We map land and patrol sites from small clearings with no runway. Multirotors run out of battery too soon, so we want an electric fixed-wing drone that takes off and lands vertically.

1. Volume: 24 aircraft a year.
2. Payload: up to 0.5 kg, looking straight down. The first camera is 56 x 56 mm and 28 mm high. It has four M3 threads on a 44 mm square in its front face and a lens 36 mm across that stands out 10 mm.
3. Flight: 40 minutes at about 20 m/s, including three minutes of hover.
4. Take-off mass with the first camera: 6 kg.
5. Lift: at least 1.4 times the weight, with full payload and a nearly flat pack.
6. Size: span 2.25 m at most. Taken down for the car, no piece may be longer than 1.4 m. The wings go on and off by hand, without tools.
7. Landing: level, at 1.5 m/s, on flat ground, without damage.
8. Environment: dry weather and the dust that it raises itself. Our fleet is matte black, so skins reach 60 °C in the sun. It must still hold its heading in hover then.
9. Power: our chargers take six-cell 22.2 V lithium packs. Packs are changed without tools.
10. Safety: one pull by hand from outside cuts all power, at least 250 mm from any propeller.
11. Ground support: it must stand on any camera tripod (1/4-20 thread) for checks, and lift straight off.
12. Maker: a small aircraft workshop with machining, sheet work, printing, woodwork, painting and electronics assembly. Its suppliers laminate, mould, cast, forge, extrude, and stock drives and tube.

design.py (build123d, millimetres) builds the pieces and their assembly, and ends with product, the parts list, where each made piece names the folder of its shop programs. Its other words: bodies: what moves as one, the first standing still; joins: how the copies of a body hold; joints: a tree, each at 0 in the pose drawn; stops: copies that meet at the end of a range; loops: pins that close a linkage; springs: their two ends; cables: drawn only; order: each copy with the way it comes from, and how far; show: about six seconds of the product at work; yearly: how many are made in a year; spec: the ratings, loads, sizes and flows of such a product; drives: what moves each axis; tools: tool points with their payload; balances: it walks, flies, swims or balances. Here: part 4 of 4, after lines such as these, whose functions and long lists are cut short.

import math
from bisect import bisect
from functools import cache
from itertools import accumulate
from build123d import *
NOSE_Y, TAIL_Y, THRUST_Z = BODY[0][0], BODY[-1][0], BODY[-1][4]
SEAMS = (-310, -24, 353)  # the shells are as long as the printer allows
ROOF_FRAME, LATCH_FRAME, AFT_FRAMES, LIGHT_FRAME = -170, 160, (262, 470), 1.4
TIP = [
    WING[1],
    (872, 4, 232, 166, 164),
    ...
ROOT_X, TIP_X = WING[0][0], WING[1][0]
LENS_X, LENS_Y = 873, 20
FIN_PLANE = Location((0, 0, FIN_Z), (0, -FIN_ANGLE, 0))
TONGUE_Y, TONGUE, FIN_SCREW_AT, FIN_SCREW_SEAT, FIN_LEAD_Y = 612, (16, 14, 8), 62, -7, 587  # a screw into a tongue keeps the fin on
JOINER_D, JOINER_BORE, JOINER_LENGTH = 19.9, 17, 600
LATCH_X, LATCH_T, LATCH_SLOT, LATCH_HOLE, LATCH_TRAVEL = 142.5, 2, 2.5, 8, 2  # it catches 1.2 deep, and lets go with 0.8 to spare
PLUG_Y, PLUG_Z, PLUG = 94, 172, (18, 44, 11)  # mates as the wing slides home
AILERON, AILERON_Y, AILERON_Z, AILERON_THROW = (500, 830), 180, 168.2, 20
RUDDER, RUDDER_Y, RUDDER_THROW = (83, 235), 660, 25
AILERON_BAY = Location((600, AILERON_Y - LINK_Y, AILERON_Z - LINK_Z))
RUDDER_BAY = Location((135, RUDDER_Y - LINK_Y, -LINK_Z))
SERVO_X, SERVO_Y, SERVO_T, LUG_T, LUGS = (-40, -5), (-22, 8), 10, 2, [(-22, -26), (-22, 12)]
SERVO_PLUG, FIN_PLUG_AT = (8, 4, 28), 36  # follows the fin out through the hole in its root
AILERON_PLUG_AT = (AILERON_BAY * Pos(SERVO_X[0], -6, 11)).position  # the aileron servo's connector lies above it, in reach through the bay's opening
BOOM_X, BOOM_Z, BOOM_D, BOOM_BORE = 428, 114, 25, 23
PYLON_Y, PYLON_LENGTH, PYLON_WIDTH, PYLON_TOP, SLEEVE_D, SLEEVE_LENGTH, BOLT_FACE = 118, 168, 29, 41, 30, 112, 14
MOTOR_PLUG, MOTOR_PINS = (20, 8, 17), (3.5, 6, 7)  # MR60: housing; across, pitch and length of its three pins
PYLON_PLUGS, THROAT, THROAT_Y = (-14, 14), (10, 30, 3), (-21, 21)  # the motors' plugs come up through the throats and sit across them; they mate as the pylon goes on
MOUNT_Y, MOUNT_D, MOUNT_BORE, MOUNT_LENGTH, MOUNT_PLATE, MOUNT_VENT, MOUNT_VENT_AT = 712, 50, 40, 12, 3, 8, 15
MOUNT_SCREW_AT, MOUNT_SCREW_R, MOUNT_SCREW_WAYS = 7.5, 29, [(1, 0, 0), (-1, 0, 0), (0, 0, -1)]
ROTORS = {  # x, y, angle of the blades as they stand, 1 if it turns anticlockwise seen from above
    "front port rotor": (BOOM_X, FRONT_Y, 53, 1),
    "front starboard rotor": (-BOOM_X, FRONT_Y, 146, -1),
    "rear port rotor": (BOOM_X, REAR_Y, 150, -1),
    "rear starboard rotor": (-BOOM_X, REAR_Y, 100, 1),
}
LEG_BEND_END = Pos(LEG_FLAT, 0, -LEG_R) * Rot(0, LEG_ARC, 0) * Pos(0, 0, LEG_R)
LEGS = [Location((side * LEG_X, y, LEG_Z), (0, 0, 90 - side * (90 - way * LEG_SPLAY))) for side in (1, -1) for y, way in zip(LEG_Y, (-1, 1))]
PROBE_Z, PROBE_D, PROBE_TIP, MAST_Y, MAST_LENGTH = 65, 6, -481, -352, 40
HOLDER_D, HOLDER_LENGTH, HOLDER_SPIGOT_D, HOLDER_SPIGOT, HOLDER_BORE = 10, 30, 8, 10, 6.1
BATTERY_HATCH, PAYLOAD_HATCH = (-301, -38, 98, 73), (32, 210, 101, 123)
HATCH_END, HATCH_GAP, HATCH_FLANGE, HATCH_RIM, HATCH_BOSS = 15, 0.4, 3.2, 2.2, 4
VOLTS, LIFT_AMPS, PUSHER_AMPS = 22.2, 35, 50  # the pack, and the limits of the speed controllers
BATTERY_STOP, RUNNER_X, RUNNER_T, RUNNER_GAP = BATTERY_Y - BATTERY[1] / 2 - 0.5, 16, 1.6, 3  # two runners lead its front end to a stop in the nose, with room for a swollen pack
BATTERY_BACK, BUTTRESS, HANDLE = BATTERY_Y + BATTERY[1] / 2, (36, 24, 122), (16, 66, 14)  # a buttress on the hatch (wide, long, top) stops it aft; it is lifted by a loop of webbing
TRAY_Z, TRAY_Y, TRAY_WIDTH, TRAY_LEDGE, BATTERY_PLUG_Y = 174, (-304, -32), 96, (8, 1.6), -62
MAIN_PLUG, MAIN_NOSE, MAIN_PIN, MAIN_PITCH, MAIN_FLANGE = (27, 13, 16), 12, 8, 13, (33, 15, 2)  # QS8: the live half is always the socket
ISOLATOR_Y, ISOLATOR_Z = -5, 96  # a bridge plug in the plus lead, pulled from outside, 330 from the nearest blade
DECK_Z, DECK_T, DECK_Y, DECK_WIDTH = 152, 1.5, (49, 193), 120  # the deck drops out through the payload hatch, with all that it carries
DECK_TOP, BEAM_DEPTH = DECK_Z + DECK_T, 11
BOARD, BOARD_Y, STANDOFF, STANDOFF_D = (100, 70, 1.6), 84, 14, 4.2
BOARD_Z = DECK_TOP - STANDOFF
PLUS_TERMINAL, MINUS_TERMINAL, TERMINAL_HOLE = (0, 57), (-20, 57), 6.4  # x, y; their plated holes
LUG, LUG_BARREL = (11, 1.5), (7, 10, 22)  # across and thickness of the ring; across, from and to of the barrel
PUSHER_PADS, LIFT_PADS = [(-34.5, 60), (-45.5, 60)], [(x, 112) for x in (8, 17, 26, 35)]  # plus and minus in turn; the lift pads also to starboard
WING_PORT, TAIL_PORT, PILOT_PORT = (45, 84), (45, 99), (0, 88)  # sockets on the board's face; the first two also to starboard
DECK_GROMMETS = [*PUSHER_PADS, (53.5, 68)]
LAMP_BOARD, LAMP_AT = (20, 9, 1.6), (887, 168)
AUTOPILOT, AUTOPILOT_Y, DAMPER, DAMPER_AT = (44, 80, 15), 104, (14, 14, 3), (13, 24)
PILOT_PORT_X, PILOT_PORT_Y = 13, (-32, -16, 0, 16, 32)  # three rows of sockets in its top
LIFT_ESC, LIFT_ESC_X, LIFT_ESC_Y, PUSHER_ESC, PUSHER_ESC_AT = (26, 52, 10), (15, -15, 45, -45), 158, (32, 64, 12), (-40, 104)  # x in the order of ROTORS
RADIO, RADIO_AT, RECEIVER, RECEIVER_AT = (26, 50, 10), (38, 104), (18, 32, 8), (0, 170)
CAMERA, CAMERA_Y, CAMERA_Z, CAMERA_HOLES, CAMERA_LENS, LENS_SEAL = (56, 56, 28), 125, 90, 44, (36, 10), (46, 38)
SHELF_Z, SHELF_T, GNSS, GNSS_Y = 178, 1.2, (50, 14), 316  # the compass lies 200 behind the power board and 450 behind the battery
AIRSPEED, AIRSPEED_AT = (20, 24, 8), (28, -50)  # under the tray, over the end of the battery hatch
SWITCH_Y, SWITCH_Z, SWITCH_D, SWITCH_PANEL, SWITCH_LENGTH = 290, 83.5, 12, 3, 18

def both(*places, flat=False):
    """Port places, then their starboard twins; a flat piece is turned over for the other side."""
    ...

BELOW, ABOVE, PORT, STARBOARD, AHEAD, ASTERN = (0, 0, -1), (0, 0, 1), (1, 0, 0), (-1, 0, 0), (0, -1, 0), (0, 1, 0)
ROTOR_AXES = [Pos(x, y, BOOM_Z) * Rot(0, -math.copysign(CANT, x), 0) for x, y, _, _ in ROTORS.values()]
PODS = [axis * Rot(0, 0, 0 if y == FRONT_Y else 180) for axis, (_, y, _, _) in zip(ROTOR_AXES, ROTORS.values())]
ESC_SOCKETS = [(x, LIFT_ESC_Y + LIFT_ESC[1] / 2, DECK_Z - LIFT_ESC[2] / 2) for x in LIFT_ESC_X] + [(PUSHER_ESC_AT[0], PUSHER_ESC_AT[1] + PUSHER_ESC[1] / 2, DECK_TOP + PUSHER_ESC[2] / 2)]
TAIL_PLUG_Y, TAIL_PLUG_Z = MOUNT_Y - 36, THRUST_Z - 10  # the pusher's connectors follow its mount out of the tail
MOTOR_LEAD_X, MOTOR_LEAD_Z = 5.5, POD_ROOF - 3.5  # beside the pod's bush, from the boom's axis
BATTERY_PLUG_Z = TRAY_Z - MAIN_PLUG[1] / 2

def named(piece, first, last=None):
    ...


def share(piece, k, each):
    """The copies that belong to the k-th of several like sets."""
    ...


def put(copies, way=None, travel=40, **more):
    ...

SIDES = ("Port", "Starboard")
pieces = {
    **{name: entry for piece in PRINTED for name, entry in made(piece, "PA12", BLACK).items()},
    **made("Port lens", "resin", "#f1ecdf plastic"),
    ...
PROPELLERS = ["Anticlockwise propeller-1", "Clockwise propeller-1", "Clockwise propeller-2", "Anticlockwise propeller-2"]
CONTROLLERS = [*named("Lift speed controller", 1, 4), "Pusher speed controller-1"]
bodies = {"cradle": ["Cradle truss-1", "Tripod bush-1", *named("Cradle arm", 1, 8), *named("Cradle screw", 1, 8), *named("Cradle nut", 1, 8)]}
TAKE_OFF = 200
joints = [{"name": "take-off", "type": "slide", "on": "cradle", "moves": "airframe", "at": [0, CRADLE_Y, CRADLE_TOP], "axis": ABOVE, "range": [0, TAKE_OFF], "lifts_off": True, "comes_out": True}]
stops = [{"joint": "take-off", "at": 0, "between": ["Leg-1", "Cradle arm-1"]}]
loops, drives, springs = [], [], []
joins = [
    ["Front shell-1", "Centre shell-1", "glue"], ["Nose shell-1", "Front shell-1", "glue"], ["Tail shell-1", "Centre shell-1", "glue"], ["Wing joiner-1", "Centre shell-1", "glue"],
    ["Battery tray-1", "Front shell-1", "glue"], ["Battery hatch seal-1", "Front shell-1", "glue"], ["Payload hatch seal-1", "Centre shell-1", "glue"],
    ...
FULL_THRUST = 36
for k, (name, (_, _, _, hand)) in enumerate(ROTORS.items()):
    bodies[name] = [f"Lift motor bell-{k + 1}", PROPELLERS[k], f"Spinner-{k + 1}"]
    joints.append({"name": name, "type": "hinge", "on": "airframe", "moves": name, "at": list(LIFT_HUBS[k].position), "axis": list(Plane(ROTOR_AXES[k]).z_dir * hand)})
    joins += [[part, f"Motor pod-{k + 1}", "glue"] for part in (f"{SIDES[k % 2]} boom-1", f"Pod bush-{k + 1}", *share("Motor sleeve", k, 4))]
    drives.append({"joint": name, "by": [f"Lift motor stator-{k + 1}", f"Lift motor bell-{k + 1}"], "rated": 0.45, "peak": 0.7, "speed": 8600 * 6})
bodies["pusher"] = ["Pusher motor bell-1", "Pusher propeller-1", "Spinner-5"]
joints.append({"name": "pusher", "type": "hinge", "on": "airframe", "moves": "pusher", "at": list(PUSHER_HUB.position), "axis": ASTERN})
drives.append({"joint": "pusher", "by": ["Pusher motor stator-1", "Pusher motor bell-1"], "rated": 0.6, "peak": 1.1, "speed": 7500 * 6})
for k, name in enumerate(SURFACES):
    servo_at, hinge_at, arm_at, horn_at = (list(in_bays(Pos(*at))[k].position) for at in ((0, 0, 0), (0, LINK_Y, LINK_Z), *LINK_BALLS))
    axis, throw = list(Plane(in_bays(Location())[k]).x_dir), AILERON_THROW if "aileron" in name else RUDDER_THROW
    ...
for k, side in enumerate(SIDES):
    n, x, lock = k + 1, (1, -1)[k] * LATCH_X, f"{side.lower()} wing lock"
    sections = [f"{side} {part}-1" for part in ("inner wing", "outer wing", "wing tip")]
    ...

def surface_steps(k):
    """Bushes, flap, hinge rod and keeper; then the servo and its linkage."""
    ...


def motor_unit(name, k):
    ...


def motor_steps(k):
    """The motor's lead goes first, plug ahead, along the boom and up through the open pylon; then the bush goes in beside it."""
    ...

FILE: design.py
def wing_steps(k):
    side, n, out, inward = SIDES[k], k + 1, (PORT, STARBOARD)[k], (STARBOARD, PORT)[k]
    boom = [
        put(f"Pylon-{n}"), put(share("Pylon sleeve", k, 4), BELOW, 70), put(f"{side} boom-1", AHEAD, 450), put(f"Boom bush-{n}", out), put(f"Boom bolt-{n}", out, 50), put(f"Boom nut-{n}", inward),
        put(f"Motor pod-{n}", AHEAD, 60), put(f"Motor pod-{n + 2}", ASTERN, 60), *motor_steps(k), *motor_steps(k + 2), put(share("Motor plug", k, 2), ABOVE),
    ]
    steps = [
        put(f"{side} inner wing-1"), put(share("Pylon insert", k, 4) + share("Motor socket", k, 2), BELOW), put(f"Torque rib-{2 * k + 1}", inward), put(f"Torque rib-{2 * k + 2}", out),
        put([f"Main spar-{n}", f"Rear spar-{n}"], out, 360), put([f"Wing pin-{n}", f"Root plug-{n}"], inward),
        put(f"{side} outer wing-1", out, 380), put(f"{side} wing tip-1", out), put(f"Lamp board-{n}", AHEAD), put(f"{side} lens-1", AHEAD), put(f"Signal connector-{n + 3}", BELOW), *surface_steps(2 * k),
        {"group": f"{side} lift unit", "steps": boom}, put(f"@{side} lift unit", BELOW), put(share("Pylon screw", k, 4), BELOW, 70),
    ]
    return [{"group": f"{side} wing", "steps": steps}, put(f"@{side} wing", out, JOINER_LENGTH / 2 - ROOT_X + 20, aside={f"Lock plate-{n}": [0, 0, LATCH_TRAVEL - 0.1]})]


def fin_steps(k):
    side, n, plane = SIDES[k], k + 1, Plane(both(FIN_PLANE)[k])
    steps = [put(f"{side} fin-1"), put(f"Fin insert-{n}", -plane.z_dir), put(share("Fin spar", k, 2), -plane.x_dir, 160), *surface_steps(2 * k + 1)]
    return [{"group": f"{side} fin", "steps": steps}, put(f"Signal connector-{n}", plane.x_dir, 60), put(f"@{side} fin", plane.x_dir, 60), put(f"Fin screw-{n}", -plane.z_dir)]


order = [
    put("Centre shell-1"),
    put(named("Hatch insert", 3, 6) + named("Deck insert", 1, 4) + named("Leg insert", 1, 8), BELOW, 100),
    put("Wing joiner-1", PORT, JOINER_LENGTH),
    put(named("Lock spring", 1, 4), BELOW), put(named("Lock plate", 1, 2), BELOW),
    put(["Lock dowel-1", "Root socket-1", "Pin bush-1"], PORT), put(["Lock dowel-2", "Root socket-2", "Pin bush-2"], STARBOARD),
    put(["Arming switch-1", "Isolator socket-1"], BELOW), put("Switch nut-1", path=[[0, 0, 30], [0, 100, 0]]),
    *[put(f"Leg-{k + 1}", Plane(leg).x_dir, 70) for k, leg in enumerate(LEGS)],
    put(named("Leg screw", 1, 8), BELOW),
    *[put(f"Foot-{k + 1}", Plane(leg * LEG_BEND_END).x_dir) for k, leg in enumerate(LEGS)],
    {"group": "tray", "steps": [put("Battery tray-1"), put(["Battery plug-1", "Airspeed sensor-1"], BELOW)]},
    {"group": "front", "steps": [put("Front shell-1"), put(named("Hatch insert", 1, 2), BELOW), put("@tray", ASTERN, 300)]},
    put("@front", AHEAD),
    {"group": "nose", "steps": [put("Nose shell-1"), put("Nose ballast-1", ASTERN, 130), put("Probe holder-1", AHEAD, 180), put("Pitot probe-1", AHEAD, 150)]},
    put("@nose", AHEAD),
    put("Tail shell-1", ASTERN),
    # The body is now bonded shut; all that follows comes out again
    put("Satellite receiver-1", path=[[0, CAMERA_Y - GNSS_Y, 0], [0, 0, -130]]),
    {"group": "board", "steps": [put("Power board-1"), put(named("Terminal nut", 1, 2), ABOVE)]},
    {"group": "deck", "steps": [
        put("Avionics deck-1"), put(named("Standoff", 1, 4), ABOVE), put(named("Grommet", 3, 5), BELOW),
        put(CONTROLLERS[:4], BELOW), put(named("Controller screw", 1, 8), ABOVE), put(CONTROLLERS[4], ABOVE), put(named("Controller screw", 9, 10), BELOW),
        put("@board", BELOW), put(named("Board screw", 1, 4), BELOW),
        put([*named("Damper", 1, 4), "Telemetry radio-1", "Control receiver-1"], ABOVE), put("Autopilot-1", ABOVE), put("Controller plug-5", ASTERN, 70),
    ]},
    put("@deck", BELOW, 130), put(named("Deck screw", 1, 4), BELOW, 100),
    put(named("Controller plug", 1, 4), path=[[0, 9, 0], [0, 0, -20], [0, -50, 0], [0, 0, -70]]),
    put(named("Cable lug", 1, 2), path=[[0, 0, -15], [0, 20, 0], [0, 0, -60]]), put(named("Terminal washer", 1, 2), BELOW, 80), put(named("Terminal screw", 1, 2), BELOW, 80),
    put(["Pusher connector-1", "Signal connector-3"], ASTERN, 100),
    {"group": "pusher drive", "steps": [put("Pusher mount-1"), put(named("Grommet", 1, 2), AHEAD), put(motor_unit("Pusher motor", 0), ASTERN), put(named("Pusher motor screw", 1, 4), AHEAD)]},
    put("@pusher drive", ASTERN), *[put(f"Mount screw-{k + 1}", way) for k, way in enumerate(MOUNT_SCREW_WAYS)],
    *fin_steps(0), *fin_steps(1), *wing_steps(0), *wing_steps(1),
    put(["Battery hatch seal-1", "Payload hatch seal-1"], BELOW),
    put("Battery-1", path=[[0, BATTERY_HATCH[0] + HATCH_END + 4 - BATTERY_STOP, 0], [0, 0, -110]]), put(named("Battery strap", 1, 2), in_place="tied"), put("Battery socket-1", path=[[0, -30, 0], [0, 0, -110]]),
    {"group": "payload", "steps": [put("Payload hatch-1"), put("Lens seal-1", ABOVE), put("Camera-1", ABOVE), put(named("Camera screw", 1, 4), BELOW)]},
    put("@payload", BELOW, 60), put(named("Hatch screw", 1, 4), BELOW),
    {"group": "battery hatch", "steps": [put("Battery hatch-1"), put("Battery pad-1", path=[[0, -10, 0], [0, 0, 30]]), put(named("Thumb screw", 1, 2), BELOW), put(named("Retaining washer", 1, 2), ABOVE)]},
    put("@battery hatch", BELOW, 60),
    *[put(part, -Plane(axis).z_dir) for k, axis in enumerate(ROTOR_AXES) for part in (PROPELLERS[k], f"Spinner-{k + 1}")], put("Pusher propeller-1", ASTERN), put("Spinner-5", ASTERN),
    put("Isolator plug-1", BELOW),
    {"group": "cradle", "steps": [
        put("Cradle truss-1"), put("Tripod bush-1", ABOVE), put(named("Cradle nut", 1, 8), BELOW),
        put(named("Cradle arm", 1, 8)[1::2], ABOVE), put(named("Cradle arm", 1, 8)[::2], ABOVE), put(named("Cradle screw", 1, 8), ABOVE),
    ]},
    put("@cradle", BELOW, 60),
]


def fitted(steps):
    """Every copy that these steps put in."""
    return [copy for step in steps for copy in (fitted(step["steps"]) if "steps" in step else step["put"]) if not copy.startswith("@")]


# Wings and fins count as airframe. The wings slide off when their locks are pressed, and the fins after one screw and one plug each
bodies["airframe"] = [copy for copy in fitted(order) if not any(copy in body for body in bodies.values())]

PILOT_TOP, LOOP_Z = DECK_TOP + DAMPER[2] + AUTOPILOT[2], 208


def lead(d, colour, *corners):
    """A cable from corner to corner, each rounded to 3.5 diameters or as far as there is room."""
    points = [Vector(corner) for corner in corners]
    legs = [b - a for a, b in zip(points, points[1:])]
    turns = [0, *(math.tan(math.radians(a.get_angle(b)) / 2) for a, b in zip(legs, legs[1:])), 0]
    through = [(points[0], legs[0])]
    for k in range(1, len(legs)):
        back = turns[k] * min(3.5 * d, *(legs[i].length / max(turns[i] + turns[i + 1], 1e-9) for i in (k - 1, k)))
        through += [(points[k] - legs[k - 1].normalized() * back, legs[k - 1]), (points[k] + legs[k].normalized() * back, legs[k])]
    through.append((points[-1], legs[-1]))
    through = [through[0], *(b for a, b in zip(through, through[1:]) if (b[0] - a[0]).length > 0.05)]
    return {"d": d, "finish": f"{colour} rubber", "through": [["airframe", [round(v, 2) for v in at], [round(v, 4) for v in way.normalized()]] for at, way in through]}


def leads(d, colour, *corners):
    """The same cable to port and to starboard."""
    return [lead(d, colour, *[(side * x, y, z) for x, y, z in map(tuple, corners)]) for side in (1, -1)]


def ribbon(colours, across, *corners, pitch=1.2, sides=(1, -1)):
    """Thin cores side by side, to port and to starboard."""
    shifts = [Vector(across) * pitch * (k - (len(colours) - 1) / 2) for k in range(len(colours))]
    return [lead(1.2, colour, *[(side * x, y, z) for x, y, z in (shift + Vector(corner) for corner in corners)]) for colour, shift in zip(colours, shifts) for side in sides]


def from_pilot(column, row, *corners, top=LOOP_Z):
    """Up from a socket in the autopilot's top, across, and down to the first corner."""
    x, y, (to_x, to_y, _) = column * PILOT_PORT_X, AUTOPILOT_Y + PILOT_PORT_Y[row], corners[0]
    return [(x, y, PILOT_TOP - 2), (x, y, top), (to_x, to_y, top), *corners]


# Rails and wiring
# 22.2 V: 50 A in hover, 100 A in transition, and 193 A for seconds with every controller at its limit (4 x 35 + 50, and 3 for the converters).
#   Battery (240 A; it never cuts out on load) > QS8-S > 8 AWG, with the isolator in the plus lead > M5 terminals > power board (200 A, shunts) > 14 AWG > four lift controllers; 12 AWG > pusher controller.
#   Three-core 16 AWG: lift controllers > MR60 > root connectors > wing > MR60 in the pylon > boom > motors (18 A in hover, 35 A peak).
#   Three-core 14 AWG: pusher controller > MR60 > MR60 in the tail > motor (25 A, 50 A peak); the index sensor's lead and connector run beside it.
# 5 V, 3 A, behind a 2 A fuse: power board > six-pole plug (the wings' have four poles, the fins' two) > autopilot, with the current and voltage signals; from its ports > satellite receiver and compass, airspeed sensor, radio, receiver, camera, arming switch.
# 6 V, twice 5 A, one converter a side, each behind a 2 A fuse and loaded with 3.1 A at most. Each servo (1.5 A) and each tip lamp (60 mA) has a resettable fuse of its own on the board:
#   power board > root connector > lamp, and connector in the servo's bay > aileron servo; power board > connector in the fin's root > ruddervator servo.
# Autopilot outputs 1 to 5 > speed controllers, 6 to 9 > servos. The lift motors have no encoders, and none has a brake: the controllers sense and brake them through the windings.
# The arming switch and the receiver's kill channel stop outputs 1 to 5. The isolator plug cuts everything, without tool or autopilot; it goes in after the hatches are shut.
# Leads to the top of the deck hang in loops, so that it can be lowered out of the body and unplugged; those of camera, fins and pusher have 80 mm of slack or more.
# The motors' leads snake through each inner wing, so that the root plug can be wired outside it; each aileron servo's own lead lies in a loop, so that it can be drawn out and unplugged.
PAD_Z, PORT_Z, LUG_Z = (BOARD_Z - BOARD[2] - drop for drop in (0, 16, LUG_BARREL[0] / 2 + 0.2))
ESC_IN, (_, ESC_OUT, ESC_Z), (PUSHER_X, PUSHER_OUT, PUSHER_Z) = LIFT_ESC_Y - LIFT_ESC[1] / 2, ESC_SOCKETS[0], ESC_SOCKETS[4]
SOCKET_X, PLUG_X = ROOT_X - PLUG[0], ROOT_X + PLUG[0]
SIGNALS, FRONT_PHASES, REAR_PHASES = PLUG_Y - 11, PLUG_Y + 4, PLUG_Y + 14
POLE_X, PLUG_BACK, ISOLATOR_TOP, LUG_END = MAIN_PITCH / 2, BATTERY_PLUG_Y + MAIN_NOSE + MAIN_PLUG[2], ISOLATOR_Z + MAIN_PLUG[2], PLUS_TERMINAL[1] - LUG_BARREL[2]
WING_SOCKET_X, WING_SOCKET_Z, LOW_LOOP = BOOM_X - MOTOR_PLUG[0] / 2, BOOM_Z + PYLON_TOP + MOTOR_PLUG[2] - 3, PILOT_TOP + 10
HOSE_RISER, HOSE_CROSSING = MAST_Y + 17.5, SEAMS[0] - 8.6
SERVO_CORES, SERIAL_CORES = ("brown", "red", "orange"), ("black", "red", "yellow", "green")

TO_THE_FIN = [(66, 205, 128), (52, 280, 128), (24, 500, 126), (21, 640, 116), (6, 640, 128), *((FIN_PLANE * Pos(x, FIN_LEAD_Y, 0)).position for x in (10, FIN_PLUG_AT))]
TO_THE_LAMP = [(PLUG_X, SIGNALS, PLUG_Z + 1.4), (350, SIGNALS, PLUG_Z + 1.4), (390, 90, PLUG_Z), (500, 90, PLUG_Z), (540, 97, PLUG_Z + 1.4), (LAMP_AT[0] - 7, 97, PLUG_Z + 1.4), (LAMP_AT[0] - 7, 50, LAMP_AT[1]), (LAMP_AT[0] - 7, LENS_Y, LAMP_AT[1])]
SERVO_LOOP = [*(AILERON_PLUG_AT + (x, y, 0) for x, y in ((SERVO_PLUG[2], 0), (36, 0), (36, 10), (-8, 10))), *((AILERON_BAY * Pos(SERVO_X[0] + x, -10, 1.8)).position for x in (-8, 0))]
cables = [
    *[lead(6.3, colour, (x, BATTERY_BACK, 140), (x, BATTERY_BACK + 16, 140), (x, BATTERY_PLUG_Y - 32, BATTERY_PLUG_Z), (x, BATTERY_PLUG_Y - MAIN_PLUG[2], BATTERY_PLUG_Z)) for x, colour in ((POLE_X, "red"), (-POLE_X, "black"))],
    lead(6.3, "red", (POLE_X, PLUG_BACK, BATTERY_PLUG_Z), (POLE_X, ISOLATOR_Y, BATTERY_PLUG_Z), (POLE_X, ISOLATOR_Y, ISOLATOR_TOP)),
    lead(6.3, "red", (-POLE_X, ISOLATOR_Y, ISOLATOR_TOP), (-POLE_X, ISOLATOR_Y, LUG_Z), (PLUS_TERMINAL[0], LUG_END - 5, LUG_Z), (PLUS_TERMINAL[0], LUG_END, LUG_Z)),
    lead(6.3, "black", (-POLE_X, PLUG_BACK, BATTERY_PLUG_Z), (-POLE_X, PLUG_BACK + 14, BATTERY_PLUG_Z), (MINUS_TERMINAL[0], LUG_END - 14, LUG_Z), (MINUS_TERMINAL[0], LUG_END, LUG_Z)),
    *[lead(3.6, colour, (x, y, BOARD_Z), (x, y, PUSHER_Z + 4), (x, PUSHER_OUT - PUSHER_ESC[1], PUSHER_Z + 4)) for (x, y), colour in zip(PUSHER_PADS, ("red", "black"))],
]
for (x, y), to_x, colour in zip(LIFT_PADS, [middle + off for middle in LIFT_ESC_X[::2] for off in (-6, 2)], 2 * ("red", "black")):
    cables += leads(3, colour, (x, y, BOARD_Z), (x, y, ESC_Z + 1.6), (to_x, ESC_IN - 4, ESC_Z + 1.6), (to_x, ESC_IN, ESC_Z + 1.6))
for x, phases, plug_y, turn_y, z in zip(LIFT_ESC_X[::2], (FRONT_PHASES, REAR_PHASES), PYLON_PLUGS, (226, 218), (ESC_Z - 7, ESC_Z)):
    cables += leads(5, "blue", (x, ESC_OUT + MOTOR_PLUG[2], ESC_Z), (x, turn_y, ESC_Z), (77, turn_y, z), (77, LATCH_FRAME - 10, z), (100, phases, PLUG_Z), (SOCKET_X, phases, PLUG_Z))
    snake = [(PLUG_X + 37 + 42 * k, phases + 6 + 21 * (-1) ** k, PLUG_Z) for k in range(5)]
    cables += leads(5, "blue", (PLUG_X, phases, PLUG_Z), (PLUG_X + 10, phases, PLUG_Z), *snake, (398, PYLON_Y + plug_y, WING_SOCKET_Z), (WING_SOCKET_X, PYLON_Y + plug_y, WING_SOCKET_Z))
for pod, (x, y, _, _) in zip(PODS, ROTORS.values()):  # each motor's own lead snakes along the boom, with slack to lift its plug out of the pylon
    way, plug_y = math.copysign(1, y), PYLON_Y + PYLON_PLUGS[y > 0]
    snake = [(x + 8.5 * (-1) ** k, plug_y + way * (60 + 32 * k), BOOM_Z) for k in range(6)]
    in_pod = [(pod * Pos(across, along, MOTOR_LEAD_Z)).position for across, along in ((MOTOR_LEAD_X, 80), (MOTOR_LEAD_X, 50), (0, 30), (0, 13))]
    cables.append(lead(5, "black", (x, plug_y, BOOM_Z + PYLON_TOP - MOTOR_PLUG[2]), (x, plug_y, BOOM_Z - 8), *snake, *in_pod))
cables += [
    # Pusher
    lead(5.5, "blue", (PUSHER_X, PUSHER_OUT + MOTOR_PLUG[2], PUSHER_Z), (PUSHER_X, 160, PUSHER_Z), (PUSHER_X, 180, 170), (PUSHER_X, 225, 170), (-30, 300, 112), (-38, 400, 112), (38, 400, 112), (38, 440, 112), (0, 450, 112), (0, 520, TAIL_PLUG_Z), (0, TAIL_PLUG_Y - 2 * MOTOR_PLUG[2], TAIL_PLUG_Z)),
    lead(5.5, "black", (0, TAIL_PLUG_Y, TAIL_PLUG_Z), (0, TAIL_PLUG_Y + 6, TAIL_PLUG_Z), (0, MOUNT_Y - 14, THRUST_Z - MOUNT_VENT_AT), (0, MOUNT_Y + 4.5, THRUST_Z - MOUNT_VENT_AT)),
    lead(2, "grey", (PUSHER_X - 13, PUSHER_OUT, PUSHER_Z), (PUSHER_X - 13, 160, PUSHER_Z), (-47, 180, 170), (-47, 225, 170), (-36, 300, 118), (-40, 400, 119), (30, 400, 119), (30, 440, 119), (0, 450, 120), (0, 620, 120), (10, 640, 120), (10, TAIL_PLUG_Y - SERVO_PLUG[2], THRUST_Z)),
    lead(2, "grey", (10, TAIL_PLUG_Y, THRUST_Z), (10, TAIL_PLUG_Y + 6, THRUST_Z), (MOUNT_VENT_AT, MOUNT_Y - 14, THRUST_Z), (MOUNT_VENT_AT, MOUNT_Y + 4.5, THRUST_Z)),
    # Servos and lamps: supply from the board, signal from the autopilot
    *leads(2.8, "grey", (*WING_PORT, PAD_Z), (*WING_PORT, PORT_Z), (72, SIGNALS, PORT_Z), (90, SIGNALS, PLUG_Z), (SOCKET_X, SIGNALS, PLUG_Z)),
    *leads(1.2, "orange", *from_pilot(1, 1, (45, SIGNALS - 6, PLUG_Z), (SOCKET_X, SIGNALS - 6, PLUG_Z))),
    *ribbon(SERVO_CORES, ASTERN, (PLUG_X, SIGNALS, PLUG_Z - 2.5), (350, SIGNALS, PLUG_Z - 2.5), (390, 90, 168), (500, 90, 168), (520, AILERON_PLUG_AT.Y, 168), AILERON_PLUG_AT - (18, 0, 0), AILERON_PLUG_AT),
    *ribbon(SERVO_CORES, ABOVE, *SERVO_LOOP),
    *ribbon(("black", "red"), ABOVE, *TO_THE_LAMP, pitch=3.2, sides=[1]),
    *ribbon(("red", "black"), ABOVE, *TO_THE_LAMP, pitch=3.2, sides=[-1]),  # the starboard lamp board is turned round, with its plus pad below
    *leads(2.2, "grey", (*TAIL_PORT, PAD_Z), (*TAIL_PORT, PORT_Z), *TO_THE_FIN),
    *leads(1.2, "orange", *from_pilot(1, 3, (56, 205, 133), *(Vector(corner) + (0, 0, 2) for corner in TO_THE_FIN[1:]), top=LOOP_Z - 10)),
    *ribbon(SERVO_CORES, Plane(FIN_PLANE).z_dir, *((FIN_PLANE * Pos(x, FIN_LEAD_Y, 0)).position for x in (FIN_PLUG_AT + SERVO_PLUG[2], RUDDER_BAY.position.X + SERVO_X[0]))),
    # On the deck: the autopilot's supply, the throttle signals, radio and receiver
    lead(2.5, "grey", *from_pilot(1, 0, (*DECK_GROMMETS[2], PORT_Z), (*PILOT_PORT, PORT_Z), (*PILOT_PORT, PAD_Z), top=LOW_LOOP)),
    *[cable for column, x in ((0.85, LIFT_ESC_X[0] - 11.5), (1.15, LIFT_ESC_X[2] + 11.5)) for cable in leads(1.6, "white", *from_pilot(column, 4, (x, DECK_Y[1] + 1, ESC_Z), (x, ESC_OUT, ESC_Z), top=LOW_LOOP))],
    lead(1.6, "white", *from_pilot(-1, 2, (PUSHER_X + 13, PUSHER_OUT + 7, PUSHER_Z), (PUSHER_X + 13, PUSHER_OUT, PUSHER_Z), top=LOW_LOOP - 3)),
    *ribbon(SERIAL_CORES, PORT, *from_pilot(1, 2, (RADIO_AT[0] - 6, RADIO_AT[1] - RADIO[1] / 2 - 10, DECK_TOP + 5), (RADIO_AT[0] - 6, RADIO_AT[1] - RADIO[1] / 2, DECK_TOP + 5), top=LOW_LOOP - 2.5), pitch=1.4, sides=[1]),
    lead(2, "grey", *from_pilot(0, 4, (0, RECEIVER_AT[1] - 8, DECK_TOP + RECEIVER[2]), top=LOW_LOOP - 3)),
    # Airspeed sensor, camera, arming switch, satellite receiver; the grey cables are sheathed, with several cores
    *ribbon(SERIAL_CORES, PORT, *from_pilot(0, 0, (AIRSPEED_AT[0], 10, TRAY_Z - 4), (AIRSPEED_AT[0], AIRSPEED_AT[1] + AIRSPEED[1] / 2, TRAY_Z - 4)), pitch=1.4, sides=[1]),
    lead(3, "grey", *from_pilot(-1, 0, (-68, 68, 116), (-53, 180, 110), (-34, 180, 104), (-44, 140, 104), (-CAMERA[0] / 2, 140, 104), top=LOOP_Z - 14)),
    *ribbon(SERVO_CORES, PORT, *from_pilot(0, 1, (-8, 240, 125), (0, SWITCH_Y, 125), (0, SWITCH_Y, SWITCH_Z + SWITCH_LENGTH), top=LOOP_Z + 3), pitch=1.4, sides=[1]),
    lead(3, "grey", *from_pilot(0, 2, (6, 240, SHELF_Z + 6), (0, GNSS_Y - GNSS[0] / 2, SHELF_Z + 6))),
    # Total and static pressure hoses
    *[lead(2.4, "white", (x, MAST_Y + HOLDER_SPIGOT, PROBE_Z + 0.5), (x, HOSE_RISER, PROBE_Z + 0.5), (x, HOSE_RISER, 100), (x, HOSE_CROSSING - x, 100), (38 + x, HOSE_CROSSING - x, 101), (39 + x, HOSE_CROSSING - x, 125), (43 + x, -110, 150),
           (AIRSPEED_AT[0] + 8 + x, -72, TRAY_Z - 4), (AIRSPEED_AT[0] + 8 + x, AIRSPEED_AT[1] - AIRSPEED[1] / 2, TRAY_Z - 4)) for x in (-1.3, 1.3)],
]


def surfaces(aileron, port, starboard):
    """Every hinge's axis points outboard, so like angles move a pair opposite ways: roll and yaw."""
    return {"port aileron servo": aileron, "starboard aileron servo": aileron, "port ruddervator servo": port, "starboard ruddervator servo": starboard}


def rotors(turns):
    return {name: 360 * turns for name in ROTORS}


product = {
    "name": "VTOL-01 fixed-wing drone",
    "yearly": 24,
    "pieces": pieces,
    "bodies": bodies,
    "joins": joins,
    "joints": joints,
    "loops": loops,
    "stops": stops,
    "springs": springs,
    "drives": drives,
    "tools": [{"on": "Payload hatch-1", "at": [0, CAMERA_Y, CAMERA_Z], "payload_kg": 0.5}],
    "balances": True,
    "cables": cables,
    "order": order,
    "show": [
        {"move": surfaces(AILERON_THROW, RUDDER_THROW, RUDDER_THROW), "seconds": 0.4},
        {"move": surfaces(-AILERON_THROW, -RUDDER_THROW, -RUDDER_THROW), "seconds": 0.6},
        {"light": True, "move": {**surfaces(0, 0, 0), **rotors(1)}, "seconds": 0.5},
        {"move": {**rotors(5), "take-off": TAKE_OFF}, "seconds": 1.2, "steady": True},
        {"move": {**rotors(8), "pusher": 360 * 2}, "seconds": 0.9, "steady": True},
        {"move": {**surfaces(15, 15, -15), "pusher": 360 * 4}, "seconds": 0.7, "steady": True},
        {"move": {**surfaces(0, 0, 0), **rotors(10), "pusher": 360 * 6}, "seconds": 0.7, "steady": True},
        {"move": {**rotors(14), "take-off": 0}, "seconds": 1.2, "steady": True},
    ],
    "spec": {
        "grams": 6000 + 500, "volts": VOLTS, "watts": 1180, "size": [2 * TIP[-1][0], None, None], "mates": [["Tripod bush-1", "1/4-20"]],
        "loads": [{"on": f"Motor pod-{k + 1}", "newtons": FULL_THRUST, "way": list(Plane(axis).z_dir), "at": list(axis.position)} for k, axis in enumerate(ROTOR_AXES)],
    },
}
